**Kick-off: driverless pallet forklift**

A regional health authority is tendering for trucks to run its medical stores through the night, when it cannot find drivers. We will offer a driverless forklift that a storekeeper can also board and drive. Other public stores should bring the volume to 300 a year. Bids are scored on price and running cost together, so this is a middle-priced product.

**Loads**
- Pallets to EN 13698-1, 800 x 1200 mm, entered from the 800 mm side, in racks and on the floor.
- 1600 kg at a 600 mm load centre, and a lift height of 6655 mm. Top-level pallets weigh up to 1250 kg and must get there within 25 s.
- Fork mountings to ISO 2328 class 2A (407 mm over the hooks), as the stores own spare forks.

**Buildings**
- 3.2 m aisles, including 200 mm of manoeuvring room.
- 3.3 m headroom in the loading hall, where the forks must still reach 1.8 m.
- Width up to 1650 mm. Empty mass up to 3800 kg, for suspended floors.
- Indoors, 5 to 35 °C, with 3% ramps and 10 mm sills.

**Duty**
- 1.8 m/s loaded on the level.
- 8 hours of running, then a recharge within 5 hours with nobody present.
- The charging posts exist: 48 V, 100 A, with a sprung arm that meets two contacts on the truck's right side, centred 440 mm above the floor. It reaches up to 150 mm inside the truck's widest point.

**Safety**
- ISO 3691-4 for driverless trucks and ISO 22915 for stability.
- A raised load must come down without power, with the person under cover.

**Our shop**
We fabricate steel trucks. At this volume we cannot pay for press dies or injection moulds, and our lathes take only short work.

# The design

**What the aisle and the load ask for**

The hard cases are turning a 1200 mm deep pallet in 3.2 m, and holding 1600 kg out in front without tipping.

A counterbalanced truck carries the load ahead of its front axle. With 125 mm rails and 150 mm from rails to fork face, the pallet ends 1475 mm ahead. A 1705 mm turning radius, a 1528 mm load diagonal and 200 mm of room make 3.43 m: too wide.

I put the load between two legs instead. Retracted, the fork face stands 300 mm behind the load axle, so the pallet ends 900 mm ahead: 1705 + 985 + 200 = 2890 mm. The legs stand 900 mm apart for the 800 mm pallet. They are 245 mm high and would run into the pallets on either side, so the mast travels 580 mm forward. That puts the fork face 280 mm ahead of the axle, about 65 mm past the leg ends.

**Three wheels and half a tonne of steel**

One steered drive wheel and two load wheels always share the weight. A sprung castor would widen the base, but its force would come off the drive wheel, which keeps only about half a tonne with the full load reached out (an estimate, to be tested).

Lead-acid cells would serve as ballast, but could not take a full charge in 5 hours. Three lithium iron phosphate modules hold 48 V x 450 Ah = 21.6 kWh and take 450 / 100 = 4.5 h. They weigh only 165 kg, so about 520 kg of plain steel makes up the balance: 393 kg under the cab floor on the left, 71 kg beside the pump and 56 kg in the right leg.

I estimate the unladen centre of mass 864 mm behind the load axle, 15 mm left and 741 mm up. It lies 192 mm inside the left tipping line: 192 / 741 = a 26% side slope. Two feet, 14 mm off the floor, are a back-up only.

**6655 mm under a 3.3 m ceiling**

Of an outer rail's 2830 mm, 2272 mm becomes stroke; overlap and end room take 558 mm. A two-stage mast with 3220 mm rails would reach 50 + 2 x (3220 - 558) = 5.4 m, so three stages are needed: 50 + 2061 + 2 x 2272 = 6655 mm.

The first 2061 mm comes from a central 68 mm plunger and a chain, before any stage rises. Two 50 mm rams then lift the stages. With the rated load I estimate 102 bar for free lift, plus up to 10 in its hose, and 117 bar for main lift, so the right one should move first without a sequence valve. The 5 bar between them is a thin margin, to be tested. Relief is 145 bar.

The main rods are 40 mm. Over 2480 mm free length, pinned at both ends, they buckle at 41 kN (E = 205 GPa); relief pressure gives 28 kN each. A 36 mm rod would buckle at 27 kN. Even at 40 mm the margin is only 41 / 28 = 1.5, where lifting cylinders are usually given about 3. The main rams must become 50 mm plungers, which buckle at 41 x (50 / 40)⁴ = 100 kN and keep the pressure and speed. Their tubes would be 68 mm wide instead of 60 and foul the brackets of the mast's panes, and the plungers would touch the gussets of the moving head, so room behind the rails is to be worked out.

Main lift at 175 mm/s takes 3927 mm² x 175 = 41 l/min. At 117 bar that is 8 kW, from a 12.5 kW motor and a 16 ml pump.

**Carrying the mast on the legs**

The mast hangs in two bushed blocks, and its foot presses on a beam 730 mm lower. The rated load and the moving parts give about 2590 kg·m about the rear reach rollers. Over 490 mm and two front rollers that is 26 kN each, hence 108.5 mm rollers in 145 mm rails. The reach cylinder pulls with 9.5 kN. A 3% ramp takes 0.9 kN of that for some 2960 kg, and 2% drag on the 75 kN that the four rollers carry takes another 1.5 kN.

**Tilt and side shift in little depth**

A separate side-shifter 60 mm deep would take 1600 x 60 / 1420 = 68 kg off the drive wheel. One 50 mm chromed shaft therefore serves as both tilt pivot and shift guide.

Two 45 mm cylinders push a thrust bar 395 mm below it and give 16.9 kNm; load and forks need about 11.3. The shift cylinder gives 19.8 kN against an estimated 10 kN of drag on greased slides and 17 on dry ones. Each bought fork is 100 x 45 mm: 7.85 kN x 600 mm over 33,750 mm³ is 140 MPa.

**Driving, steering and stopping**

- **Drive:** 520 Nm on a 343 mm wheel is 3.0 kN. Rolling drag and a 3% ramp need 4900 kg x 9.81 x 0.05 = 2.4 kN. The 6.4 kW motor turns it through 17.96:1.
- **Steering:** turning the tyre at a standstill takes about 20 kN x 0.5 x 40 mm = 400 Nm. The gearmotor and ring gear give 320 Nm rated and 600 Nm peak.
- **Load wheels:** reached out, the more loaded one carries about 22 kN. The tyre's centre lies midway between two 6208 bearings, so each takes half.
- **Brakes:** a spring brake on the motor and magnetic brakes on the load wheels give about 9.8 kN, or 2 m/s². From 2 m/s that is 1 m plus reaction time. The magnetic brakes need current, so a safety stop counts only on the spring brake's 6.3 kN: 1.3 m/s² and 1.6 m. Down a 3% ramp the brake gives only 1.0 m/s² and needs 2 m, so the model's 2.3 m scanner field leaves 0.3 m for reaction, or 0.15 s. At full speed it must grow to 3 m, the scanners' full range, though the truck slows sooner for people. Its last metre gives about 0.5 s; whether that covers reaction and a worn brake on the ramp is to be tested.

**Shapes for a plate shop**

At 300 a year the frame, carriages and tilt frame are mainly laser-cut S355 and S235 plates, welded together. Mast and leg rails are sawn from rolled S355 profile.

- Cylinder rods are sawn from ground C45 bar, ground at the ends and chromed, as they are too long for our lathes.
- Wheel hubs are sand-cast iron. A machined ring in each load hub sets the brake's 0.3 mm air gap.
- The plastic covers are 3 mm thermoformed ABS with draft and generous radii.
- The tank is rotationally moulded HDPE, with one even wall and its openings drilled afterwards.

Motors, gearbox, pump, valves, rollers, forks, seat, sensors and controllers are bought.

**Getting oil and signals up a moving mast**

Hoses cross the reach stroke in a loop on a tray, then pass over a sheave on the middle stage. That sheave moves half as far as the inner stage, so their length stays constant. The 18 mm free-lift hose bends at 105 mm radius, more than five diameters. A second sheave on the plunger takes the carriage's two small hoses and cable.

Three scanners, a pressure-sensitive bumper and the three outside stop buttons act through a two-channel safety controller. The driver's own stop button opens the same safety relay directly. Two fans move some 200 m³/h, so 650 W of losses warm the air by about 10 K.

**Building it and reaching it again**

The painted frame takes the right ballast, hydraulics, power electronics, drive, battery and reach carriage, then the other ballast, mast, forks, controls and covers. The drive's centring register is pressed into the slewing ring's inner race on the bench, so the balls carry none of the force.

For service, the battery is unplugged by hand behind the seat, unlocked, and rolled 360 mm forward to a hoist with the mast reached out. The pressure filter is changed with the right panel off.

**Check against the brief**

- **Pallet entry:** met. The forks lie 172 to 272 mm from the middle, and the pallet's openings run from 72.5 to 300 mm.
- **1600 kg at 600 mm:** not shown yet. The load chart allows it up to 4.3 m of lift and falls to 1400 kg at the top, which would cover the 1250 kg pallets, but stability to ISO 22915 is to be worked out and tested.
- **Lift height:** missed until the main rams are 50 mm plungers. The strokes give 6655 mm, but at full height the 40 mm rods have only half the usual margin against buckling.
- **Lift time:** met by calculation, 6.4 + 13.0 = 19.4 s before the slow ends of each stroke.
- **Aisle:** met, 2890 mm, with the forks centred. The pallet has 50 mm each side between the legs and side shift is 60 mm, so the controller must let the pallet in low, or down between the legs, only with the forks centred, and then lock the shift. That interlock isn't in the model yet.
- **Headroom:** not shown with the full load, where free lift moves first by only an estimated 5 bar. That is to be tested, and a sequence valve added if main lift starts early. The heights themselves fit: the closed mast stands about 2.97 m over its sensor cable; with the forks at 1.8 m the sensor box beside the backrest reaches 3.02 m.
- **Width:** met, 1455 mm over the bumper.
- **Mass:** met, 3300 kg estimated. The ballast is the price of the light battery.
- **Speed:** met with the drive end leading, 2 m/s. Missed forks first: no scanner looks that way, so the truck creeps at 0.3 m/s. Even then it can crush someone, so safety scanners at the leg ends must watch that side under a raised pallet; their room, price and stopping distance are to be worked out.
- **Ramps:** met, with the forks raised: 3.0 kN of pull against 2.4 kN.
- **Sills:** missed from a standstill. Against a square 10 mm edge the load wheels, with the full load, need about 32 kN x 0.40 = 12.8 kN of push, and the drive peaks at 6.4 kN. A run-up must be worked out, or bevelled sills asked of the buyer. With the forks raised the feet clear a sill, but narrowly: they stand 14 mm up, less some 2 mm of tyre squeeze. So the first shim must come out of each foot after 2 mm of tyre wear, and the second 4 mm later.
- **8 hours:** to be tested; the battery allows a mean of 2.7 kW.
- **Recharge:** 4.5 h at full current; the final taper is to be tested.
- **Charging post:** met. The contacts are centred at 440 mm, and their faces lie 82.5 mm inside the bumper.
- **Fork mountings:** met, 407 mm. A plain spare fork has no tip sensor, so it suits driven work only.
- **5 to 35 °C:** to be tested.
- **ISO 3691-4:** missed until scanners cover the fork side; the rest, with the stop down a ramp, is to be tested.
- **Driver on board:** met, with seat, wheel, pedals and joystick.
- **Lowering without power:** met, by a hand valve under the overhead guard.
- **Tooling:** met, with no press dies or injection moulds of our own.
- **Price and running cost:** not costed; both must be worked out before we bid.

**Slender lift rods and a blind fork side**

The model below still has the 40 mm rods, the 2.3 m scanner field, no side-shift interlock and no safety scanners toward the forks. All four hold up its release.

design.py (build123d, millimetres) builds the pieces and their assembly, and ends with product, the parts list, where each made piece names the folder of its shop programs. Its other words: bodies: what moves as one, the first standing still; joins: how the copies of a body hold; joints: a tree, each at 0 in the pose drawn; stops: copies that meet at the end of a range; loops: pins that close a linkage; couples: gears, screws, belts and cables; rolls: how it runs on the floor; cables: drawn only; order: each copy with the way it comes from, and how far; show: about six seconds of the product at work; along: threaded on before the wire is fixed; bends: pressed aside as the other moves; carries: the load of its use; yearly: how many are made in a year; spec: the ratings, loads, sizes and flows of such a product; drives: what moves each axis; tools: tool points with their payload; unit: two parts of one bought reducer or screw; harnesses: wires and cables with their ends, holds and runs, cut to length. Part 1 of 9:

FILE: design.py
"""Driverless reach truck, 1600 kg at 600 mm, with a triplex mast for 6655 mm of lift.

The origin lies on the floor under the load axle, and the forks point to -x. The plates of a weldment share the
weldment's datum: the truck's origin, the foot of the mast's front face, or the top of the fork blades.
"""
from functools import cache, partial
from math import acos, asin, atan2, cos, degrees, pi, radians, sin, tan

from build123d import *


# ---- Axes and pose
WHEELBASE = 1420
REACH, REACH_OUT = 580, 90
MAST_HOME = 450
MAIN_STROKE, MAIN_UP = 2272, 1190
FREE_LIFT = 2061
FORK_LOWERED = 50
TILT_UP, TILT_DOWN = 4, 2
SHIFT = 60

# ---- Rails and rollers of the legs and the mast
RAIL_W, RAIL_H, RAIL_T, RAIL_GAP = 125, 50, 18, 6  # rolled mast profile with an even wall
LEG_RAIL_W, LEG_RAIL_H = 145, 55  # the next larger profile, 109 between its flanges
ROLLER_D, ROLLER_STUD, REACH_ROLLER_D, REACH_STUD = 88.4, 45, 108.5, 50

# ---- Frame
BODY_Y, REAR_X, REAR_R, REAR_ANGLE, CORNER_R = 625, 1604, 2200, 13, 80
PANEL_T, WALL_T, SKIRT_T, CAP_T, BOX_WALL = 2, 6, 10, 6, 4
WALL_Y = BODY_Y - PANEL_T - WALL_T
FLOOR_Z, BULK_X, DECK_Z = (60, 85), (1010, 1025), (1170, 1175)
LEG_IN, LEG_TOP, LEG_NOSE, RAIL_NOSE, SKIRT_X = 450, 245, -195, -200, 1400
LEG_WEB = LEG_IN + LEG_RAIL_H
FENDER_R, FENDER_ANGLE = 165, 52
FENDER_X = FENDER_R * sin(radians(FENDER_ANGLE))
LOAD_D, LOAD_W, LOAD_HUB_D, LOAD_INSET = 285, 100, 230, 12
BAND_T, BAND_PRESS, TYRE_PILOT = 5, 0.1, 24
AXLE_Z, AXLE_L, AXLE_D = LOAD_D / 2, BODY_Y - LEG_WEB, 40
WHEEL_BEARING, WHEEL_BEARING_Z = (40, 80, 18), (20, 86)
STOP_PITCH, STOP_T = 80, 10
FEET, FOOT_GAP, SHIM_D, SHIM_T, SHIMS = [(1330, -560), (1330, 560)], 14, 44, 4, 2  # the feet clear a 10 mm step with the drive tyre squeezed
BALLAST_AT, BALLAST_T, BALLAST_PITCH, BALLAST_OUT = (1265, -455), (200, 120), 300, -510
RIGHT_BALLAST_AT, RIGHT_BALLAST_SIZE, RIGHT_BALLAST_PITCH = (1370, 575), (200, 70, 650), 160
LEG_BALLAST_AT, LEG_BALLAST_SIZE, LEG_BALLAST_PITCH = (600, 160), (800, 150, 60), 240  # x and z of its middle
DOWEL_D, DOWEL_L, DOWEL_IN, DOWEL_PLAY, DOWEL_OFFSET = 10, 20, 15, 0.5, (30, 20)  # from the bolt beside it
BUMPER_R, BUMPER_Y, BUMPER_X, BUMPER_T, BUMPER_Z = 1705, 727.5, 440, 20, (35, 115)
BUMPER_NOSE_X, BUMPER_NOSE_ANGLE, BUMPER_NOSE_R, BUMPER_CORNER_R = 490, 35, 150, 70
COVER_Z, COVER_T, COVER_INSET, COVER_R, COVER_DRAFT = (BUMPER_Z[1] + 1, LEG_TOP), 3, 8, 45, 3
CARRIER_Z = FLOOR_Z[0] - 6
CARRIER_SCREWS = [(x, s * y) for x, y in ((1080, 606), (1400, 606), (1556, 350)) for s in (-1, 1)]

# ---- Cab, guard and covers
SILL_Z, CAB_FLOOR_Z = 545, (525, 530)
SEAT_BOX_Y, SEAT_BOX_Z, SEAT_BOX_T = -133, 905, 5
SEAT_AT, SEAT_PITCH = (1310, 130), (450, 300)
LEAD_WAY_X, LEAD_WAY_Y = (1150, 1210), (400, 560)
PILLAR_X, PILLAR_Y, THICK_PILLAR_Y = (1380, 1505), (-600, -575), 430
PILLAR_SLOT_X, PILLAR_SLOT_Z = (1442, 1480), (1650, 2015)
ROOF_Z, ROOF_NOSE, ROOF_CHIN, ROOF_T, ROOF_BLEND = (2135, 2240), 865, 965, 8, 80
ROOF_Y = (PILLAR_Y[0] + ROOF_T, BODY_Y - PANEL_T - ROOF_T)
ROOF_TOP = ROOF_Z[1] + 5
ROOF_BARS = (1010, 1115, 1220, 1325)
ROOF_BOX_AT, ROOF_BOX_SIZE, ROOF_BOX_PITCH = (1215, -490), (500, 200, 55), 440
LIDAR_AT, LIDAR_POST, LIDAR_WALL = (1370, 210), 70, 3
ROOF_BEAM, BEAM_LAMP_Z, BEAM_LAMP_PITCH = (50, 100), 2205, 150
DECK_X, DASH_Y, COWL_Y = (655, 1040), -290, 300
HOOD_CROWN, HOOD_R, HOOD_T, HOOD_LEAN, HOOD_BROW = (960, 1325), 1600, 3, 40, 150
SIDE_Y, SIDE_R, SIDE_GAP, BOOT_X, BOOT_TOP = (PANEL_T - BODY_Y - HOOD_T, -565), 68, 2.5, 1335, 1480
HOOD_POSTS = [(HOOD_CROWN[0], y) for y in (-520, -180, 200)]
COWL_X, COWL_TOP = 700, 1445
COWL_POSTS = [(880, 375), (880, 545)]
HANDWHEEL_AT, HANDWHEEL_TILT, HANDWHEEL_D, HANDWHEEL_RISE = (1245, -475, 1300), 30, 260, 110
CABINET_X, CABINET_Y, CABINET_Z, CABINET_T = (805, 1380), (330, ROOF_Y[1]), (1790, 2160), 4
GRILLE_X, GRILLE_Z = (1000, 1375), (1805, 1945)

# ---- Drive unit
DRIVE_D, DRIVE_W, DRIVE_HUB_D, DRIVE_PCD = 343, 114, 280, 98
DRIVE_Z = DRIVE_D / 2
GEARBOX_TOP, LAY_Y = 397, 90
MODULE, RING_TEETH, PINION_TEETH, RING_W, PINION_W, BACKLASH = 3, 100, 17, 25, 30, 0.2
STEER_Y = MODULE * (RING_TEETH + PINION_TEETH) / 2
PINION_Z, PINION_BORE, RING_BORE, KEY, KEY_DEEP = GEARBOX_TOP + 2, 20, 220, 6, 2.8
DRIVE_PLATE_Z, DRIVE_PLATE_Y, CHEEK_T = (457, 482), (-215, 260), 15
SLEW_OUTER_PCD, SLEW_INNER_PCD, MOTOR_PCD, BRAKE_PCD, STEER_PCD = 250, 175, 240, 132, 130
SLEW_ANGLES, SIX, FIVE, FOUR, THREE = (0, 45, 135, 180, 225, 315), range(0, 360, 60), range(0, 360, 72), range(45, 360, 90), range(0, 360, 120)
MOTOR_D, MOTOR_H, MOTOR_FOOT, REGISTER_D, SLEW_BORE = 200, 340, 15, 110, 140

# ---- Hydraulic supply and battery
PUMP_AT, PUMP_BRACKET_Z, MOUNT_H = (1375, 410), 400, 20
TANK_AT, TANK_SIZE, TANK_T, STRAP_Y = (1105, 435), (160, 316, 555), 4, 520
COOLER_Y, COOLER_Z, COOLER_T = (-114, 270), (495, 876), 10
BATTERY_X, BATTERY_Y, BATTERY_Z, BATTERY_T, BATTERY_END_T = (650, 1003), 600, (295, 1160), 10, 10
BATTERY_RIM, BATTERY_PLUG, BATTERY_LOCK = 1092, (470, 1020), (735, 345)
GUARD_T, GUARD_X, GUARD_FLARE = 8, (590, 685), 6
CHARGE_AT, CHARGE_SIZE = (1228, 440), (120, 140, 16)
LOWERING_Y, FAN_X, FAN_Z = -280, (1135, 1260), 720

# ---- Mast, from its front face and the floor, closed
OUTER_Y = 345
MIDDLE_Y = OUTER_Y - RAIL_H - RAIL_GAP
INNER_Y = MIDDLE_Y - RAIL_H - RAIL_GAP
CARRIAGE_Y = INNER_Y - RAIL_H - RAIL_GAP
RAIL_X = RAIL_W / 2
MAST_TOP, OUTER_Z, MIDDLE_Z, INNER_Z, STAGE_L, FOOT_T = 2910, 80, 110, 140, 2765, 20
STAGE_ROLLERS = (50, 435)  # 17.5 kN on each at the rated load
OUTER_TIES, OUTER_TIE_T, TIE_X, TIE_Y = (1700, 2245, 2445), 40, (205, 265), OUTER_Y + 15
TOP_TIE_X, TOP_TIE_Z, TOP_TIE_T = 398, (2670, 2760), 8
TOP_TIE_Y = OUTER_Y + TOP_TIE_T
INNER_TIES, INNER_TIE_T, INNER_TIE_H = (320, 1035, 2785), 15, 120
HEAD_Z, HEAD_X = MIDDLE_Z + STAGE_L, (204, 224)
RAM_X, RAM_Y = 164, 308
CHAIN_X, CHAIN_R, PULLEY_Y, PULLEY_Z = 168, 62, 192, 2785
PULLEY_BEARING, PULLEY_PIN_D, PULLEY_SEAT = (35, 62, 36), 34.98, 61.98  # g6 under the standing ring, N7 round the turning one
SHEAVE_R, SHEAVE_X, SHEAVE_Y, SHEAVE_Z = 105, 265, 84, 2770  # the free-lift hose bends on more than five diameters
HOSE_X, BUNDLE_X, RISER_Y, HOSE_Y, BUNDLE_Y = 157, 184, -100, 105, 78  # the lanes up the outer mast, and over the sheave
FREE_SHEAVE_R, FREE_SHEAVE_Y, FREE_SHEAVE_W, FREE_SHEAVE_RISE = 92, -57.5, 35, 45  # passes the outer mast's hose brackets by 7
LIFT_HOSE_D, BUNDLE_D, BUNDLE_W = 18, 20, 29  # the carriage's two hoses and its cable: bunched, and side by side on a sheave
YOKE_Z, YOKE_RISE, YOKE_GAP, YOKE_T = 1460, 110, 24, 15
TRUNNION_X, TRUNNION_Z, RESTRAINT_Z, BLOCK_H, BLOCK_PITCH, MAST_BUSH_D = 90, 880, 150, 80, 84, 48
REACH_Y, REACH_ROLLERS, BEAM_X, BEAM_Z = (419, LEG_IN - RAIL_GAP), (0, 490), (205, 225), (75, 255)
REACH_RAM_Y, REACH_RAM_Z, REACH_PIN_X = -280, 165, 265
PANE_X, PANE_Z, PANE_H, PANE_SCREW_Y, PANE_PITCH = (218, 224), (1455, 2000), 480, OUTER_Y - 30, 340
REACH_WIRE = (-366, 105)  # outside the hose loops

# ---- Cylinders: bore, rod, and the piston's room between base and gland
RAM_WALL, BASE_L, SPIGOT_L, PISTON_L, NOSE_L, COLLAR_L, SOCKET_L, GLAND_FLANGE, PORT_Z, EYE = 5, 60, 10, 40, 20, 32, 15, 20, 35, 20
MAIN_RAM, FREE_RAM, REACH_RAM = (50, 40, 2445), (76, 68, FREE_LIFT / 2 + PISTON_L), (50, 40, REACH + PISTON_L)
REACH_ROD_L = 700

# ---- Fork carriage, from the mast's front face and the top of the blades
FORK_L, FORK_W, FORK_T, FORK_FACE, FORK_Y = 1150, 100, 45, -150, 222  # set for the 800 side of an EN 13698-1 pallet
FORK_NOTCHES = (108, 165, FORK_Y, 280, 305)  # 316 to 710 over the forks
BAR_X, BAR_L, BAR_H = (FORK_FACE + FORK_T, -80), 830, 100
LOWER_BAR_L, LOWER_BAR_H = 2 * (LEG_IN - SHIFT - 10), 140  # passes between the legs at full side shift
BAR_BOTTOM, BAR_SPAN, LIP, LIP_ANGLE, HOOK_DEPTH = 76 - FORK_T, 407, 16, 20, 13  # ISO 2328 class 2A
BAR_TOP = BAR_BOTTOM + BAR_SPAN
CARRIAGE_T, CARRIAGE_X, CARRIAGE_Z, CARRIAGE_ROLLERS = 20, (-27, -12), (95, 690), (160, 640)
PIVOT, PIVOT_D, PIVOT_BUSH_D, PIVOT_BOSS_R, PIVOT_L = (-58, 540), 50, 58, 45, 670
ARM_Y, HANGER_Y, ARM_BORE, ARM_FOOT = (131.5, 156.5), (242, 267), PIVOT_D + 0.05, 198
THRUST_X, THRUST_Y, THRUST_Z, WING_TOP = (-73.8, -48.8), 176, (46, 237), 115
TILT_WEB_X, TILT_WEB_Z = (-60, -45), (335, 512)
PAD_Y, PAD_Z, PAD_SIZE, PAD_T = 190, 76, (100, 38), 6
TILT_PIN, TILT_PIN_D, TILT_Y, SHIFT_AXIS, HEIGHT_WIRE_Y = (-61, 145), 16, 108, (-69, 285), 152
RIB_Y, RIB_H, CABLE_WAY = (16, 31), 44, (128, 650)
BACKREST_X, BACKREST_TOP, BACKREST_T, BACKREST_RAIL_Z = (-145, -75), 1160, 8, (595, 645)
BOX_PAD_W, BOX_PAD_T, BOX_PAD_Z = 50, 12, (948, 1048)  # stands the box off, so that it passes the mast's ties by 15 at full side shift
FORK_BOX_AT, FORK_BOX_SIZE, FORK_BOX_T = (28, -BAR_L / 2 - BACKREST_T - BOX_PAD_T, 1100), (250, 230, 58), CABINET_T
BOX_BRACKET_Z, FORK_BOX_ENTRY = 910, (-33, -FORK_BOX_SIZE[1] / 2, 34)

# ---- Materials and finishes
S235, S355, DC01, C45 = "mild steel S235", "structural steel S355", "steel DC01", "steel C45"
BLACK, RED, GREY = "#2b2b2e paint", "#e04a3c paint", "#55575a paint"
ZINC, BRIGHT, DARK, ALLOY = "zinc steel", "steel", "#232325 plastic", "aluminium"

BEARING_PRESS, BUSH_PRESS = 0.02, 0.06
PITCH = {3: 0.5, 4: 0.7, 5: 0.8, 6: 1, 8: 1.25, 10: 1.5, 12: 1.75, 14: 1.5, 16: 2, 20: 2.5, 22: 1.5}
CLEAR = {3: 3.4, 4: 4.5, 5: 5.5, 6: 6.6, 8: 9, 10: 11, 12: 13.5, 16: 17.5, 20: 21, 22: 22.5}
UP, DOWN, FRONT, BACK, LEFT, RIGHT = (0, 0, 1), (0, 0, -1), (-1, 0, 0), (1, 0, 0), (0, -1, 0), (0, 1, 0)
SIDES = (-1, 1)
CUT, KEEP = Mode.SUBTRACT, Mode.INTERSECT

TRUCK = Location()
STEER = Pos(WHEELBASE, 0, 0)
MAST = Pos(MAST_HOME - REACH_OUT, 0, 0)
MIDDLE = MAST * Pos(0, 0, MAIN_UP)
INNER = MIDDLE * Pos(0, 0, MAIN_UP)
YOKE = INNER * Pos(RAIL_X, 0, YOKE_Z + FREE_LIFT / 2)
CARRIAGE = INNER * Pos(0, 0, FORK_LOWERED + FREE_LIFT)


# ======== Sketches and features
def at(point, way=UP, x=None):
    """A place whose z axis points along way."""
    return Plane(point, x_dir=x or (RIGHT if abs(Vector(way).X) == 1 else BACK), z_dir=way).location


def spot(place, point=(0, 0, 0)):
    return [round(v, 3) for v in (place * Pos(point)).position]


def heading(place, way=UP):
    return [round(v, 6) for v in (place * Pos(way)).position - place.position]


def circle_of(pcd, angles, centre=(0, 0)):
    return [(centre[0] + pcd / 2 * cos(radians(a)), centre[1] + pcd / 2 * sin(radians(a))) for a in angles]


def middle(span):
    return (span[0] + span[1]) / 2


def outline(*corners):
    """A closed sketch through corners (u, v) or (u, v, radius)."""
    points, runs = [Vector(c[:2]) for c in corners], []
    for k, (p, corner) in enumerate(zip(points, corners)):
        if len(corner) == 2:
            runs.append((p,))
            continue
        a, b, r = (points[k - 1] - p).normalized(), (points[(k + 1) % len(points)] - p).normalized(), corner[2]
        half = acos(a.dot(b)) / 2
        runs.append((p + a * (r / tan(half)), p + (a + b).normalized() * (r / sin(half) - r), p + b * (r / tan(half))))
    edges = []
    for run, after in zip(runs, runs[1:] + runs[:1]):
        if len(run) == 3:
            edges.append(Edge.make_three_point_arc(*run))
        if (run[-1] - after[0]).length > 1e-5:
            edges.append(Edge.make_line(run[-1], after[0]))
    return Face(Wire(edges))


def rect(us, vs, r=0):
    return outline(*[(u, v, r) if r else (u, v) for u, v in ((us[0], vs[0]), (us[1], vs[0]), (us[1], vs[1]), (us[0], vs[1]))])


def both_halves(*half):
    """Corners that are symmetric about v = 0."""
    return [*half, *[(c[0], -c[1], *c[2:]) for c in reversed(half)]]


def strip(t, *path):
    """The section of a bent sheet: one face follows the path, and the metal lies to its left."""
    points, other = [Vector(c[:2]) for c in path], []
    ways = [(b - a).normalized() for a, b in zip(points, points[1:])]
    for p, corner, a, b in zip(points, path, ways[:1] + ways, ways + ways[-1:]):
        q = p + Vector(-a.Y - b.Y, a.X + b.X) * (t / (1 + a.dot(b)))
        other.append((q.X, q.Y, *[r - t if a.cross(b).Z > 0 else r + t for r in corner[2:]]))
    return outline(*path, *reversed(other))


def prism(sketch, axis, span, mode=Mode.ADD):
    """Extrudes a sketch over a span of an axis. The sketch is (y, z) along x, (x, z) along y and (x, y) along z."""
    plane, way = {"x": (Plane.YZ, BACK), "y": (Plane.XZ, RIGHT), "z": (Plane.XY, UP)}[axis]
    extrude(Pos(Vector(way) * min(span)) * (plane * sketch), abs(span[1] - span[0]), dir=way, mode=mode)


def block(xs, ys, zs, mode=Mode.ADD, r=0):
    prism(rect(xs, ys, r), "z", zs, mode)


def bosses(d, axis, span, centres=((0, 0),), mode=Mode.ADD):
    with BuildSketch(mode=Mode.PRIVATE) as sketch:
        with Locations(*[tuple(c) for c in centres]):
            Circle(d / 2)
    prism(sketch.sketch, axis, span, mode)


def holes(d, axis, span, centres=((0, 0),)):
    bosses(d, axis, span, centres, CUT)


def slots(length, width, axis, span, centres, angle=0):
    with BuildSketch(mode=Mode.PRIVATE) as sketch:
        with Locations(*centres):
            SlotOverall(length, width, rotation=angle)
    prism(sketch.sketch, axis, span, CUT)


def turned(*profile, place=TRUCK, mode=Mode.ADD):
    """Revolves corners (diameter, z) or (diameter, z, radius) about the place's z axis."""
    section = Plane.XZ * outline(*[(c[0] / 2, *c[1:]) for c in profile])
    revolve(place * section, Axis(place.position, Plane(place).z_dir), mode=mode)


def sleeve(bore, d, span, lead=0.5):
    a, b = span
    turned((bore, a + lead), (bore + 2 * lead, a), (d - 2 * lead, a), (d, a + lead), (d, b - lead), (d - 2 * lead, b), (bore + 2 * lead, b), (bore, b - lead))


def blind_threads(d, depth, places):
    """Tapped holes under places whose z axis points out of the metal."""
    core, drilled = d - PITCH[d], depth + 3 * PITCH[d]
    for place in places:
        turned((0, 1), (d, 1), (d, -depth), (core, -depth), (core, -drilled), (0, -drilled - core / 2 / tan(radians(59))), place=place, mode=CUT)


def countersunk(d, depth, places):
    head = 2.24 * d
    for place in places:
        turned((0, 0), (head, 0), (CLEAR[d], (CLEAR[d] - head) / 2), (CLEAR[d], -depth), (0, -depth), place=place, mode=CUT)


def hollow_section(wide, high, axis, span):
    for inset, mode in ((0, Mode.ADD), (BOX_WALL, CUT)):
        prism(rect((inset - wide / 2, wide / 2 - inset), (inset - high / 2, high / 2 - inset), 2 * BOX_WALL - inset), axis, span, mode)


def tray(size, t):
    """A sheet with four flanges bent up and its corners relieved, standing on z = 0."""
    a, b, h = size[0] / 2, size[1] / 2, size[2]
    for axis, across, along in (("y", a, b - 2.5 * t), ("x", b, a - 2.5 * t)):
        prism(strip(t, (-across, h), (-across, 0, 2 * t), (across, 0, 2 * t), (across, h)), axis, (-along, along))


def gear(teeth):
    """Involute teeth at 20 degrees, the first on +x."""
    # The hob's tip radius rounds the roots, which are drawn sharp
    pitch_r = MODULE * teeth / 2
    base, root, tip = pitch_r * cos(radians(20)), pitch_r - 1.25 * MODULE, pitch_r + MODULE
    involute = lambda r: tan(acos(base / r)) - acos(base / r)
    half = lambda r: (pi * MODULE / 2 - BACKLASH) / (2 * pitch_r) + involute(pitch_r) - involute(max(r, base))
    point = lambda r, k, side: (r * cos(2 * pi * k / teeth + side * half(r)), r * sin(2 * pi * k / teeth + side * half(r)))
    radii = [max(base, root) + (tip - max(base, root)) * f for f in (0, 0.15, 0.4, 0.7, 1)]
    edges = []
    for k in range(teeth):
        for side in SIDES:
            edges.append(Edge.make_spline([Vector(point(r, k, side)) for r in radii]))
            if base > root:
                edges.append(Edge.make_line(point(root, k, side), point(base, k, side)))
        edges.append(Edge.make_three_point_arc(*[point(tip, k, side) for side in (-1, 0, 1)]))
        edges.append(Edge.make_line(point(root, k, 1), point(root, k + 1, -1)))
    return Face(Wire(edges))


# ======== The parts list: every piece with its maker's function, its places and the bodies that carry it
PIECES, MAKERS, PLACES, CARRIED_BY, PORTS = {}, {}, {}, {}, {}


def enter(name, entry, places, body):
    def keep(maker):
        PIECES[name], MAKERS[name], PLACES[name] = entry, cache(maker), places if isinstance(places, list) else [places]
        CARRIED_BY[name] = body if isinstance(body, list) else [body] * len(PLACES[name])
        return MAKERS[name]
    return keep


def made(name, material, finish, places=TRUCK, body="frame", **more):
    return enter(name, {"folder": name.lower().replace(" ", "_"), "material": material, "finish": finish, **more}, places, body)


def bought(name, what, finish, grams, places, body="frame", ports=None, **more):
    PORTS[name] = ports or {}
    return enter(name, {"bought": what, "finish": finish, "grams": grams, **more}, places, body)


def copies(name):
    return [MAKERS[name]().moved(place) for place in PLACES[name]]


def thread(d, start, way, length, male=False, pitch=None):
    return {"male": male, "d": d, "pitch": pitch or PITCH[d], "from": list(start), "to": list(Vector(start) + Vector(way) * length)}


def seen(name, datum=TRUCK):
    """The places of a piece's copies, measured from a datum."""
    return [datum.inverse() * place for place in PLACES[name]]


def pattern(axis, *names, datum=TRUCK):
    """Where the copies of these pieces stand in a sketch across the axis."""
    return [tuple(v for v, letter in zip(place.position, "xyz") if letter != axis) for name in names for place in seen(name, datum)]


# ======== Standard parts
HEADS = {"ISO4762": {3: (5.5, 3, 2.5), 4: (7, 4, 3), 5: (8.5, 5, 4), 6: (10, 6, 5), 8: (13, 8, 6), 10: (16, 10, 8), 12: (18, 12, 10), 16: (24, 16, 14)},
         "ISO7380": {4: (7.6, 2.2, 2.5), 5: (9.5, 2.75, 3), 6: (10.5, 3.3, 4), 8: (14, 4.4, 5)},
         "ISO4017": {8: (13, 5.3), 10: (16, 6.4), 12: (18, 7.5), 16: (24, 10), 20: (30, 12.5)}}
WASHER = (6.4, 18, 1.6)  # DIN 9021, under each screw that bears on a plastic cover


def hexagon(flats, span, mode=Mode.ADD):
    prism(outline(*circle_of(flats / cos(pi / 6), range(30, 390, 60))), "z", span, mode)


def make_screw(standard, d, length):
    with BuildPart() as part:
        turned((0, 0), (d, 0), (d, 0.6 - length), (d - 1.2, -length), (0, -length))
        if standard == "ISO4017":
            hexagon(HEADS[standard][d][0], (0, HEADS[standard][d][1]))
        elif standard in HEADS:
            head, high, key = HEADS[standard][d]
            shoulder, crown = (0.9 * high, 0.9 * head) if standard == "ISO4762" else (0.25 * high, 0.5 * head)
            turned((0, 0), (head, 0), (head, shoulder), (crown, high), (0, high))
            hexagon(key, (0.45 * high, high), CUT)
        else:
            if standard == "ISO10642":
                turned((0, 0), (2.24 * d, 0), (d, -0.62 * d), (0, -0.62 * d))
            hexagon(d / 2, (-0.4 * d, 0), CUT)
    return part.part


def screws(name, standard, d, length, places, body="frame"):
    enter(name, {"bought": f"{standard} M{d}x{length}"}, places, body)(partial(make_screw, standard, d, length))


def make_race(size, outer):
    bore, d, wide = size
    track, ridge = (bore + d) / 2 + (0.1 if outer else 0), wide / 4 - (0.05 if outer else 0)
    back = d if outer else bore
    with BuildPart() as part:
        turned((back, 0), (track, 0), (track, ridge), (track + 4, ridge), (track + 4, wide - ridge), (track, wide - ridge), (track, wide), (back, wide))
    return part.part


def bearings(name, what, size, grams, places, inner_body, outer_body):
    bought(name + " inner", what, BRIGHT, 0.4 * grams, places, inner_body, material="bearing steel 100Cr6")(partial(make_race, size, False))
    bought(name + " outer", what, BRIGHT, 0.6 * grams, places, outer_body, material="bearing steel 100Cr6")(partial(make_race, size, True))


def make_circlip(groove, d, t):
    with BuildPart() as part:
        bosses(d, "z", (0, t))
        holes(groove, "z", (0, t))
        block((0, d), (-1.5, 1.5), (0, t), CUT)
    return part.part


# ======== Bought electrical and hydraulic units. A port is (its foot on the case, the way out, its kind)
SOCKET_H, EAR, EAR_T = 6, 9, 4
SOCKET_D = {"M8": 10, "M12": 14, "M23": 26, "SMA": 7, "ring": 20, "fitting": 16, "SB175": 60, "SB350": 78}


def row(names, kind, first, step, way=UP):
    return {name: (tuple(Vector(first) + Vector(step) * k), way, kind) for k, name in enumerate(names.split())}


def sockets(name):
    for foot, way, kind in PORTS[name].values():
        with Locations(at(foot, way) * Pos(0, 0, SOCKET_H / 2 - 1)):
            Cylinder(SOCKET_D.get(kind.split()[0], 16) / 2, SOCKET_H + 2)


def ears(size):
    return [(s * (size[0] / 2 + EAR), y) for s in SIDES for y in ((0,) if size[1] < 150 else (-size[1] / 3, size[1] / 3))]


def make_unit(name, size, screw, feature):
    length, wide, high = size
    with BuildPart() as part:
        block((-length / 2, length / 2), (-wide / 2, wide / 2), (0, high), r=5)
        chamfer(part.edges().group_by(Axis.Z)[-1], 2)
        block((-length / 2 - 2 * EAR, length / 2 + 2 * EAR), (5 - wide / 2, wide / 2 - 5), (0, EAR_T), r=4)
        holes(CLEAR[screw], "z", (0, EAR_T), ears(size))
        sockets(name)
        if feature:
            feature()
        for terminal in PIECES[name].get("threads", []):
            way = Vector(terminal["to"]) - Vector(terminal["from"])
            with Locations(at(terminal["from"], way.normalized()) * Pos(0, 0, way.length / 2)):
                Cylinder(terminal["d"] / 2, way.length, mode=CUT)
    return part.part


def unit(name, what, finish, grams, size, places, ports, screw=(5, 12), body="frame", feature=None, **more):
    """A cased unit with two mounting ears, and its screws."""
    bought(name, what, finish, grams, places, body, ports, **more)(partial(make_unit, name, size, screw[0], feature))
    screws(name + " screw", "ISO4762", *screw, [place * Pos(*ear, EAR_T) for place in PLACES[name] for ear in ears(size)], body)


STEM_D, STEM_L, PANEL_NUTS = 22, 24, {}


def on_panel(name, what, finish, grams, places, panel_t, kind="M12 4", socket=None, way=DOWN, length=STEM_L):
    """A unit whose stem goes through a 22 mm panel hole (IEC 60947-5-1) and takes a nut."""
    PANEL_NUTS[name] = [place * Pos(0, 0, -t) for place, t in zip(places, panel_t if isinstance(panel_t, list) else [panel_t] * len(places))]
    return bought(name, what, finish, grams, places, ports=row("plug", kind, socket or (0, 0, -length), UP, way), threads=[thread(STEM_D, (0, 0, 0), DOWN, length, True)])


def stem(name):
    bosses(STEM_D, "z", (PIECES[name]["threads"][0]["to"][2], 0))
    sockets(name)


# ======== The body in plan: straight sides, two corners, two short flanks and the rear arc
APEX_X = REAR_X + REAR_R * (1 / cos(radians(REAR_ANGLE)) - 1)
CORNER_X = APEX_X - BODY_Y * tan(radians(REAR_ANGLE)) - CORNER_R * tan(radians(45 - REAR_ANGLE / 2))
CORNER_Y, ARC_X = BODY_Y - CORNER_R, REAR_X - REAR_R


def plan(front, out=0):
    """The body's outline from x = front round the rear, moved outward by out."""
    side, corner = BODY_Y + out, CORNER_X + (CORNER_R + out) * tan(radians(45 - REAR_ANGLE / 2))
    return [(front, -side), (corner, -side, CORNER_R + out), (APEX_X + out / cos(radians(REAR_ANGLE)), 0, REAR_R + out), (corner, side, CORNER_R + out), (front, side)]


def beyond(y, side):
    """All that lies to one side of the rear arc's radius through y."""
    far = circle_of(4 * REAR_R, [degrees(asin(y / REAR_R))], (ARC_X, 0))[0]
    return outline((ARC_X, 0), far, (far[0], side * REAR_R), (ARC_X, side * REAR_R))


def on_rear(y, z):
    return Pos(ARC_X, 0, z) * Rot(0, 0, degrees(asin(y / REAR_R))) * at((REAR_R, 0, 0), BACK)


# ======== Power and control in the motor bay
COOLER_X, POWER_H, BUSBAR_PITCH, BUSBAR_T = BULK_X[1] + COOLER_T, 90, 120, 4
STUD_TOP = POWER_H + SOCKET_H
unit("Inverter", "dual AC inverter 48 V 450 A for traction and pump, with safe torque off, key input, precharge, motor temperature inputs, and brake, contactor, fan and fused auxiliary outputs", ALLOY, 7500, (300, 200, POWER_H), at((COOLER_X, 75, 615), BACK),
     {**row("U V W", "ring M8", (-130, 100, 72), (35, 0, 0), RIGHT), **row("X Y Z", "ring M8", (60, 100, 72), (35, 0, 0), RIGHT),
      **row("plus minus", "ring M8", (-20, 70, POWER_H), (145, 0, 0)), **row("encoder speed", "M12 8", (-125, -20, POWER_H), (140, 0, 0)),
      **row("brake coil can", "M12 5", (-90, -20, POWER_H), (35, 0, 0)), **row("stop", "M12 5", (50, -20, POWER_H), UP), **row("fans", "M8 4", (-125, 25, POWER_H), UP),
      **row("aux", "M12 power 4", (85, -20, POWER_H), UP), **row("steer", "M23 6", (125, -20, POWER_H), UP), **row("key", "M12 power 4", (40, 30, POWER_H), UP)}, (6, 12), threads=[thread(8, (-20, 70, STUD_TOP), DOWN, 14)])
unit("Contactor", "main contactor 48 V 350 A with mirror contact", DARK, 1000, (60, 76, POWER_H), at((COOLER_X, 55, 825), BACK),
     {**row("out in", "ring M8", (0, -20, POWER_H), (0, 40, 0)), **row("coil", "M12 5", (-30, 0, 65), UP, FRONT)}, threads=[thread(8, (0, y, STUD_TOP), DOWN, 14) for y in (-20, 20)])
unit("Fuse", "fuse holder with 80 V 250 A slow main fuse and 10 A control fuse", DARK, 350, (90, 40, POWER_H), at((COOLER_X, 205, 845), BACK),
     {**row("out in", "ring M8", (-30, 0, POWER_H), (60, 0, 0)), **row("control", "M12 power 4", (0, 0, POWER_H), UP)}, threads=[thread(8, (-30, 0, STUD_TOP), DOWN, 14)])
unit("Steering controller", "steering controller 48 V 45 A", ALLOY, 1200, (130, 110, 50), at((1240, WALL_Y, 800), LEFT),
     {**row("supply motor", "M23 6", (-45, 30, 50), (70, 0, 0)), **row("can encoder", "M12 5", (-45, -10, 50), (70, 0, 0))}, (4, 8))
unit("Bus hub", "CAN and 24 V distribution hub, 10 ports", DARK, 500, (300, 50, 30), at((1235, 90, DRIVE_PLATE_Z[1]), UP, RIGHT),
     row("mast reach valve console steer battery inverter cabinet supply relay", "M12 5", (-135, 0, 30), (30, 0, 0)))
unit("Stop relay", "two-channel safety relay module 24 V, PL e, with two inputs and five force-guided contact paths", "yellow plastic", 450, (130, 60, 45), at((1294, 175, DRIVE_PLATE_Z[1]), UP, RIGHT),
     row("valves drive enable coil supply", "M12 5", (-52, 14, 45), (26, 0, 0)) | row("brake console control", "M12 5", (-26, -14, 45), (39, 0, 0)))
VALVE_BLOCK = at((BULK_X[1], -10, 375), BACK)
unit("Valve block", "proportional seat valve block 24 V, CAN, relief 145 bar, with separate coil supply, two sensor inputs and ports for a remote lowering valve", BRIGHT, 11000, (280, 110, 100), VALVE_BLOCK,
     {**row("P T", "fitting", (140, -25, 60), (0, 45, 0), BACK), **row("A B", "fitting", (-140, -25, 70), (0, 45, 0), FRONT),
      **row("lift", "fitting", (-45, -55, 85), UP, LEFT), **row("feed return", "fitting", (-105, -55, 85), (22, 0, 0), LEFT), **row("can coils", "M12 5", (20, 10, 100), (0, -30, 0)),
      **row("load stage", "M8 4", (-85, -30, 100), (25, 0, 0)), **row("rams tank", "fitting", (-140, -25, 38), (0, 45, 0), FRONT)}, (8, 16), material=S235)
unit("Reach encoder", "draw-wire encoder 1 m, CAN, 24 V", ALLOY, 400, (60, 60, 60), at((BULK_X[0], *REACH_WIRE), FRONT, LEFT), row("can", "M12 5", (0, 30, 40), UP, RIGHT))
unit("Vehicle controller", "vehicle controller 24 V, CAN", ALLOY, 900, (150, 110, 45), Pos(900, 460, DECK_Z[1]),
     row("display wheel stick pedals can", "M12 5", (-60, 0, 45), (30, 0, 0)), (5, 10))
COLLECTOR = "side charging plate 48 V 100 A with two moulded-in copper contacts"  # the truck stops beside the station, whose sprung arm comes in over the bumper
CONTACT_SEATS = [Pos(0, s * 38, CHARGE_SIZE[2]) for s in SIDES]


def contact_seats():
    for seat in CONTACT_SEATS:
        add(make_charging_contact().moved(seat), mode=CUT)


unit("Charging collector", COLLECTOR, DARK, 500, CHARGE_SIZE, at((CHARGE_AT[0], WALL_Y + WALL_T, CHARGE_AT[1]), RIGHT), row("lead", "lead", (0, 0, 0), UP, DOWN), (6, 10), feature=contact_seats)


@bought("Charging contact", COLLECTOR, "copper", 335, [PLACES["Charging collector"][0] * seat for seat in CONTACT_SEATS], material="copper")
def make_charging_contact():
    with BuildPart() as part:
        prism(outline((-55, -3), (55, -3), (40, 6), (-40, 6)), "y", (-22, 22))
    return part.part


LOWERING_KNOB = at((0, 20, 30), RIGHT)


def lowering_knob():
    turned((0, 0), (14, 0), (14, 55), (40, 55, 4), (40, 75, 6), (0, 75), place=LOWERING_KNOB)


# Its knob stands through the cab floor, so a stranded load is let down from under the overhead guard, without power or tools.
unit("Lowering valve", "emergency lowering needle valve 350 bar with hand knob", "#c0281e paint", 750, (56, 40, 52), at((BULK_X[1], LOWERING_Y, 470), BACK),
     row("rams tank", "fitting", (-14, -20, 38), (28, 0, 0), LEFT), (6, 16), feature=lowering_knob, material=S235)

# The two fans blow some 200 m3/h from the footwell over the inverter and the motors, so 650 W of losses warm the air by 10 K.
# It leaves by the rear louvres, the thick pillar and the opening behind the seat.
FAN_SIZE, FAN_DEEP, FAN_BORE, FAN_PLATE_Y = 120, 38, 114, (-121, -117)
FAN_HOLES = [(i * 52.5, k * 52.5) for i in SIDES for k in SIDES]


@bought("Fan", "axial fan 120 x 38, 48 V 12 W, with finger guard and M4 inserts", DARK, 350, [at((x, FAN_PLATE_Y[1], FAN_Z), RIGHT) for x in FAN_X],
        ports=row("lead", "lead", (0, FAN_SIZE / 2, FAN_DEEP / 2), UP, RIGHT), threads=[thread(4, (*p, 0), UP, 8) for p in FAN_HOLES])
def make_fan():
    with BuildPart() as part:
        block((-FAN_SIZE / 2, FAN_SIZE / 2), (-FAN_SIZE / 2, FAN_SIZE / 2), (0, FAN_DEEP), r=6)
        holes(FAN_BORE, "z", (0, FAN_DEEP))
        bosses(50, "z", (0, FAN_DEEP - 3))
        with Locations((0, 0, 2)), PolarLocations(41, 4):
            Box(35, 5, 4)
        with Locations((0, 0, 20)), PolarLocations(38, 7):
            Box(32, 30, 2, rotation=(45, 0, 0))
        with BuildSketch(Plane.XY.offset(FAN_DEEP)):
            for r in (50, 42, 34, 26):
                Circle(r + 1)
                Circle(r - 1, mode=CUT)
            with PolarLocations(0, 2, 45, 180):
                Rectangle(FAN_SIZE, 2)
        extrude(amount=-2)
        holes(4, "z", (0, 8), FAN_HOLES)
        sockets("Fan")
    return part.part


@made("Fan plate", S235, BLACK)
def make_fan_plate():
    (front, rear), foot, top = (FAN_X[0] - 70, FAN_X[1] + 70), DRIVE_PLATE_Z[1], FAN_Z + 70
    with BuildPart() as part:
        prism(outline((front, foot), (front + 35, foot), (front + 35, FAN_Z - 80, 20), (rear - 35, FAN_Z - 80, 20), (rear - 35, foot), (rear, foot), (rear, top, 10), (front, top, 10)), "y", FAN_PLATE_Y)
        holes(FAN_BORE, "y", FAN_PLATE_Y, pattern("y", "Fan"))
        holes(CLEAR[4], "y", FAN_PLATE_Y, pattern("y", "Fan screw"))
    return part.part


screws("Fan screw", "ISO7380", 4, 10, [fan * at((*p, FAN_PLATE_Y[0] - FAN_PLATE_Y[1]), DOWN) for fan in PLACES["Fan"] for p in FAN_HOLES])


@made("Cooling plate", "aluminium 6061-T6", ALLOY)
def make_cooling_plate():
    span = (BULK_X[1], COOLER_X)
    with BuildPart() as part:
        prism(rect(COOLER_Y, COOLER_Z, 8), "x", span)
        holes(6, "x", span, pattern("x", "Inverter screw"))
        holes(5, "x", span, pattern("x", "Contactor screw", "Fuse screw"))
        holes(CLEAR[8], "x", span, pattern("x", "Cooling plate screw"))
    return part.part


@made("Busbar", "copper", "copper", [at((COOLER_X + STUD_TOP, 55, 685), BACK, UP), at((COOLER_X + STUD_TOP, 55, 845), BACK)])
def make_busbar():
    with BuildPart() as part:
        block((-14, BUSBAR_PITCH + 14), (-14, 14), (0, BUSBAR_T), r=5)
        holes(CLEAR[8], "z", (0, BUSBAR_T), [(0, 0), (BUSBAR_PITCH, 0)])
    return part.part


screws("Cooling plate screw", "ISO4762", 8, 20, [at((COOLER_X, y, z), BACK) for y in (-100, 250) for z in (512, 770)])
screws("Busbar screw", "ISO4017", 8, 16, [place * Pos(x, 0, BUSBAR_T) for place in PLACES["Busbar"] for x in (0, BUSBAR_PITCH)])

# ======== Battery
BATTERY_BACK_T = 12  # also serves as counterweight
BATTERY_IN = (BATTERY_X[0] + BATTERY_T, BATTERY_X[1] - BATTERY_BACK_T)
BATTERY_OUT, LOCK_DOG = BATTERY_Y + BATTERY_END_T, 12
POWER_SOCKET, PLUG_SECTION, PLUG_IN = 52, rect((-16.5, 16.5), (-35, 35), 8), 28  # SB350 housing, 70 x 33
DETENT_D, DETENT_X, DETENT_Y, DETENT_IN = 3, 15.5, (-10, 10), 24  # its spring detents stand 0.5 proud


def power_socket():
    prism(Pos(POWER_SOCKET, 0) * PLUG_SECTION, "z", (-SOCKET_H, PLUG_IN - SOCKET_H), CUT)
    bosses(DETENT_D, "y", DETENT_Y, [(POWER_SOCKET + s * DETENT_X, DETENT_IN - SOCKET_H) for s in SIDES], CUT)


unit("Battery module", "LiFePO4 battery module 16 V 450 Ah with cell monitor and thermistor", "#3a5f9e plastic", 55000, (260, 340, 400), [Pos(middle(BATTERY_X), y, BATTERY_Z[0] + BATTERY_T) for y in (-400, 0, 400)],
     {**row("minus plus", "ring M8", (-70, -110, 400), (0, 220, 0)), **row("down up", "M8 4", (-10, -110, 400), (0, 220, 0))}, (8, 12))
unit("Battery manager", "battery management and protection unit 48 V 350 A, 500 A for 10 s, with charge relay", DARK, 4500, (220, 110, 70), at((BATTERY_IN[1], *BATTERY_PLUG), FRONT, RIGHT),
     {**row("power", "SB350", (POWER_SOCKET, 0, 0), UP, DOWN), **row("charge", "SB175", (-25, 0, 0), UP, DOWN), **row("can", "M12 5", (-75, 0, 0), UP, DOWN),
      **row("minus plus", "ring M8", (-80, 55, 50), (80, 0, 0), RIGHT), **row("cells", "M8 4", (70, 55, 45), UP, RIGHT)}, (6, 12), feature=power_socket)
PLUG_WINDOW = rect((BATTERY_PLUG[0] - 95, BATTERY_PLUG[0] + 95), (BATTERY_PLUG[1] - 42, BATTERY_PLUG[1] + 42), 15)


@bought("Battery plug", "battery plug SB350 with pull handle, for 70 mm2 leads", "#2f5fb0 plastic", 480, PLACES["Battery manager"][0] * at((POWER_SOCKET, 0, -SOCKET_H), DOWN), ports=row("leads", "lead", (0, 0, 56), UP))
def make_battery_plug():  # stands in the open behind the seat, and is pulled by hand
    with BuildPart() as part:
        prism(PLUG_SECTION, "z", (-PLUG_IN, 56 + SOCKET_H))
        bosses(DETENT_D, "y", DETENT_Y, [(s * DETENT_X, -DETENT_IN) for s in SIDES])
        block((-14.5, 14.5), (-33, 33), (-PLUG_IN, 0), CUT, r=6)
        with BuildSketch(Pos(8, 0, 36) * Rot(0, 25, 0) * Plane.YZ.location):
            add(outline((-30, 0), (30, 0), (52, 45, 15), (52, 100, 15), (-52, 100, 15), (-52, 45, 15)))
            add(rect((-42, 42), (48, 84), 10), mode=CUT)
        extrude(amount=12)
    return part.part


@made("Battery tray", S235, RED)
def make_battery_tray():
    (front, rear), low = BATTERY_X, BATTERY_Z[0]
    with BuildPart() as part:
        prism(strip(BATTERY_T, (front, BATTERY_RIM), (front, low, 25), (BATTERY_IN[1], low)), "y", (-BATTERY_Y, BATTERY_Y))
        holes(8, "z", (low, low + BATTERY_T), pattern("z", "Battery module screw"))
        blind_threads(5, 12, [p * Pos(0, 0, -3) for p in PLACES["Battery lid screw"] if p.position.X < middle((front, rear))])
    return part.part


@made("Battery back", S235, RED)
def make_battery_back():
    span = (BATTERY_IN[1], BATTERY_X[1])
    with BuildPart() as part:
        block(span, (-BATTERY_Y, BATTERY_Y), (BATTERY_Z[0], BATTERY_RIM))
        prism(PLUG_WINDOW, "x", span, CUT)
        holes(6, "x", span, pattern("x", "Battery manager screw"))
        blind_threads(5, 12, [p * Pos(0, 0, -3) for p in PLACES["Battery lid screw"] if p.position.X > span[0]])
    return part.part


@made("Battery end", S235, RED, [Pos(0, y, 0) for y in (-BATTERY_OUT, BATTERY_Y)])
def make_battery_end():
    span = (0, BATTERY_END_T)
    with BuildPart() as part:
        prism(rect(BATTERY_X, BATTERY_Z, 12), "y", span)
        slots(36, 22, "y", span, [(middle(BATTERY_X) + s * 88, BATTERY_Z[1] - 35) for s in SIDES])
        holes(LOCK_DOG + 0.5, "y", span, [BATTERY_LOCK])
    return part.part


@made("Battery lid", DC01, RED)
def make_battery_lid():
    span = (BATTERY_RIM, BATTERY_RIM + 3)
    with BuildPart() as part:
        block(BATTERY_X, (2 - BATTERY_Y, BATTERY_Y - 2), span, r=4)
        holes(CLEAR[5], "z", span, pattern("z", "Battery lid screw"))
    return part.part


screws("Battery lid screw", "ISO7380", 5, 12, [Pos(x, y, BATTERY_RIM + 3) for x in (BATTERY_X[0] + BATTERY_T / 2, BATTERY_X[1] - BATTERY_BACK_T / 2) for y in (-520, 0, 520)])

def battery_locks(y):
    return [at((BATTERY_LOCK[0], s * y, BATTERY_LOCK[1]), (0, s, 0)) for s in SIDES]


@bought("Battery lock screw", "hexagon set screw with dog point DIN 561 M16 x 35", ZINC, 70, battery_locks(BATTERY_OUT), material=C45, threads=[thread(16, (0, 0, 0), UP, 27, True)])
def make_battery_lock_screw():  # the two dogs pin the battery, and their shoulders centre it between the guards
    with BuildPart() as part:
        turned((0, -8), (LOCK_DOG - 3, -8), (LOCK_DOG, -6.5), (LOCK_DOG, 0), (16, 0), (16, 27), (0, 27))
        hexagon(18, (27, 38))
    return part.part


@enter("Battery lock nut", {"bought": "ISO4035 M16"}, battery_locks(BODY_Y), "frame")
def make_battery_lock_nut():
    with BuildPart() as part:
        hexagon(24, (0, 8))
        holes(16, "z", (0, 8))
    return part.part


# ======== Drive unit
GEARBOX = "helical bevel wheel gearbox 17.96:1 with taper roller bearings and lip seal"
SLEW = "sealed slewing ball bearing 140 x 275 x 35"
TRACTION = "AC traction motor 48 V 6.4 kW with encoder, thermistor and sine-cosine safety encoder, PL d"
BRAKE = "spring-applied brake 48 V 50 W 60 N m"
STEERING = "steering motor 48 V 600 W with planetary gearbox 25.83:1, absolute encoder and two-channel safety angle sensor, PL d"
MOTOR, STEER_MOTOR = STEER * Pos(0, 0, DRIVE_PLATE_Z[1]), STEER * Pos(0, STEER_Y, DRIVE_PLATE_Z[1])
DRIVE_WHEEL, SLEW_Z = at((WHEELBASE, 0, DRIVE_Z), LEFT), GEARBOX_TOP + RING_W
PINION = STEER * Pos(0, STEER_Y, PINION_Z) * Rot(0, 0, 90)


def splined(span, mode=Mode.ADD, play=0):
    """The motor shaft's drive section, 24 with two flats."""
    prism(rect((-12 - play, 12 + play), (-9 - play, 9 + play), 8 + play), "z", span, mode)


@bought("Gearbox case", GEARBOX, GREY, 25000, STEER, "steering", material="cast iron", threads=[thread(10, (*p, GEARBOX_TOP), DOWN, 20) for p in circle_of(SLEW_OUTER_PCD, SLEW_ANGLES)])
def make_gearbox_case():
    axle = at((0, 0, DRIVE_Z), RIGHT)
    with BuildPart() as part:
        turned((0, 350), (336, 350, 8), (336, GEARBOX_TOP - 4), (285, GEARBOX_TOP - 4), (285, GEARBOX_TOP), (RING_BORE - 0.1, GEARBOX_TOP), (RING_BORE - 0.1, SLEW_Z - 1), (215.9, SLEW_Z - 1), (215.9, SLEW_Z + 4), (100, SLEW_Z + 4), (100, 440), (0, 440))
        turned((0, 42), (120, 42), (120, 64), (230, 64), (230, 140, 20), (0, 140), place=axle)
        prism(outline((-85, DRIVE_Z), (85, DRIVE_Z), (60, 352), (-60, 352)), "y", (66, 136))
        turned((0, 42), (45.1, 42), (45.1, 69), (208, 69), (208, 124.1), (0, 124.1), place=axle, mode=CUT)
        holes(146, "z", (359.9, 386.1), [(0, LAY_Y)])
        holes(30.1, "z", (260, 360), [(0, LAY_Y)])
        holes(40.1, "z", (359.9, 440))
        holes(10, "z", (GEARBOX_TOP - 20, GEARBOX_TOP), circle_of(SLEW_OUTER_PCD, SLEW_ANGLES))
    return part.part


@bought("Gearbox input", GEARBOX, BRIGHT, 600, STEER, "traction rotor", material=C45)
def make_gearbox_input():
    with BuildPart() as part:
        bosses(40, "z", (360, 440))
        splined((405, 440), CUT, 0.05)
    return part.part


@bought("Gearbox layshaft", GEARBOX, BRIGHT, 3400, STEER * Pos(0, LAY_Y, 0), "layshaft", material=C45)
def make_gearbox_layshaft():
    with BuildPart() as part:
        turned((0, DRIVE_Z + 70), (27, DRIVE_Z + 70), (37.5, DRIVE_Z + 97), (30, DRIVE_Z + 97), (30, 360), (139.5, 360), (139.5, 386), (0, 386))
    return part.part


@bought("Gearbox output", GEARBOX, BRIGHT, 6000, DRIVE_WHEEL, "drive wheel", material=C45, threads=[thread(12, (*p, -20), DOWN, 20) for p in circle_of(DRIVE_PCD, FIVE)])
def make_gearbox_output():
    with BuildPart() as part:
        turned((0, -10), (59.9, -10), (59.9, -20), (130, -20), (130, -41.9), (45, -41.9), (45, -104), (140, -104), (194, -109.3), (194, -124), (0, -124))
        holes(12, "z", (-40, -20), circle_of(DRIVE_PCD, FIVE))
    return part.part


def tyre_seat(d, half):
    """A hub's rim, with a pilot that starts the tyre."""
    return (d - 4, half), (d, half - 2), (d, TYRE_PILOT - half), (d - 1, TYRE_PILOT - half - 2), (d - 1, 1.5 - half), (d - 4, -half)


@made("Drive hub", "cast iron", BLACK, DRIVE_WHEEL, "drive wheel")
def make_drive_hub():
    half, d = DRIVE_W / 2, DRIVE_HUB_D
    with BuildPart() as part:
        turned((60, 0), (200, 0), (230, half), *tyre_seat(d, half), (230, -half), (200, -20), (62, -20), (60, -19))
        holes(CLEAR[12], "z", (-20, 0), circle_of(DRIVE_PCD, FIVE))
    return part.part
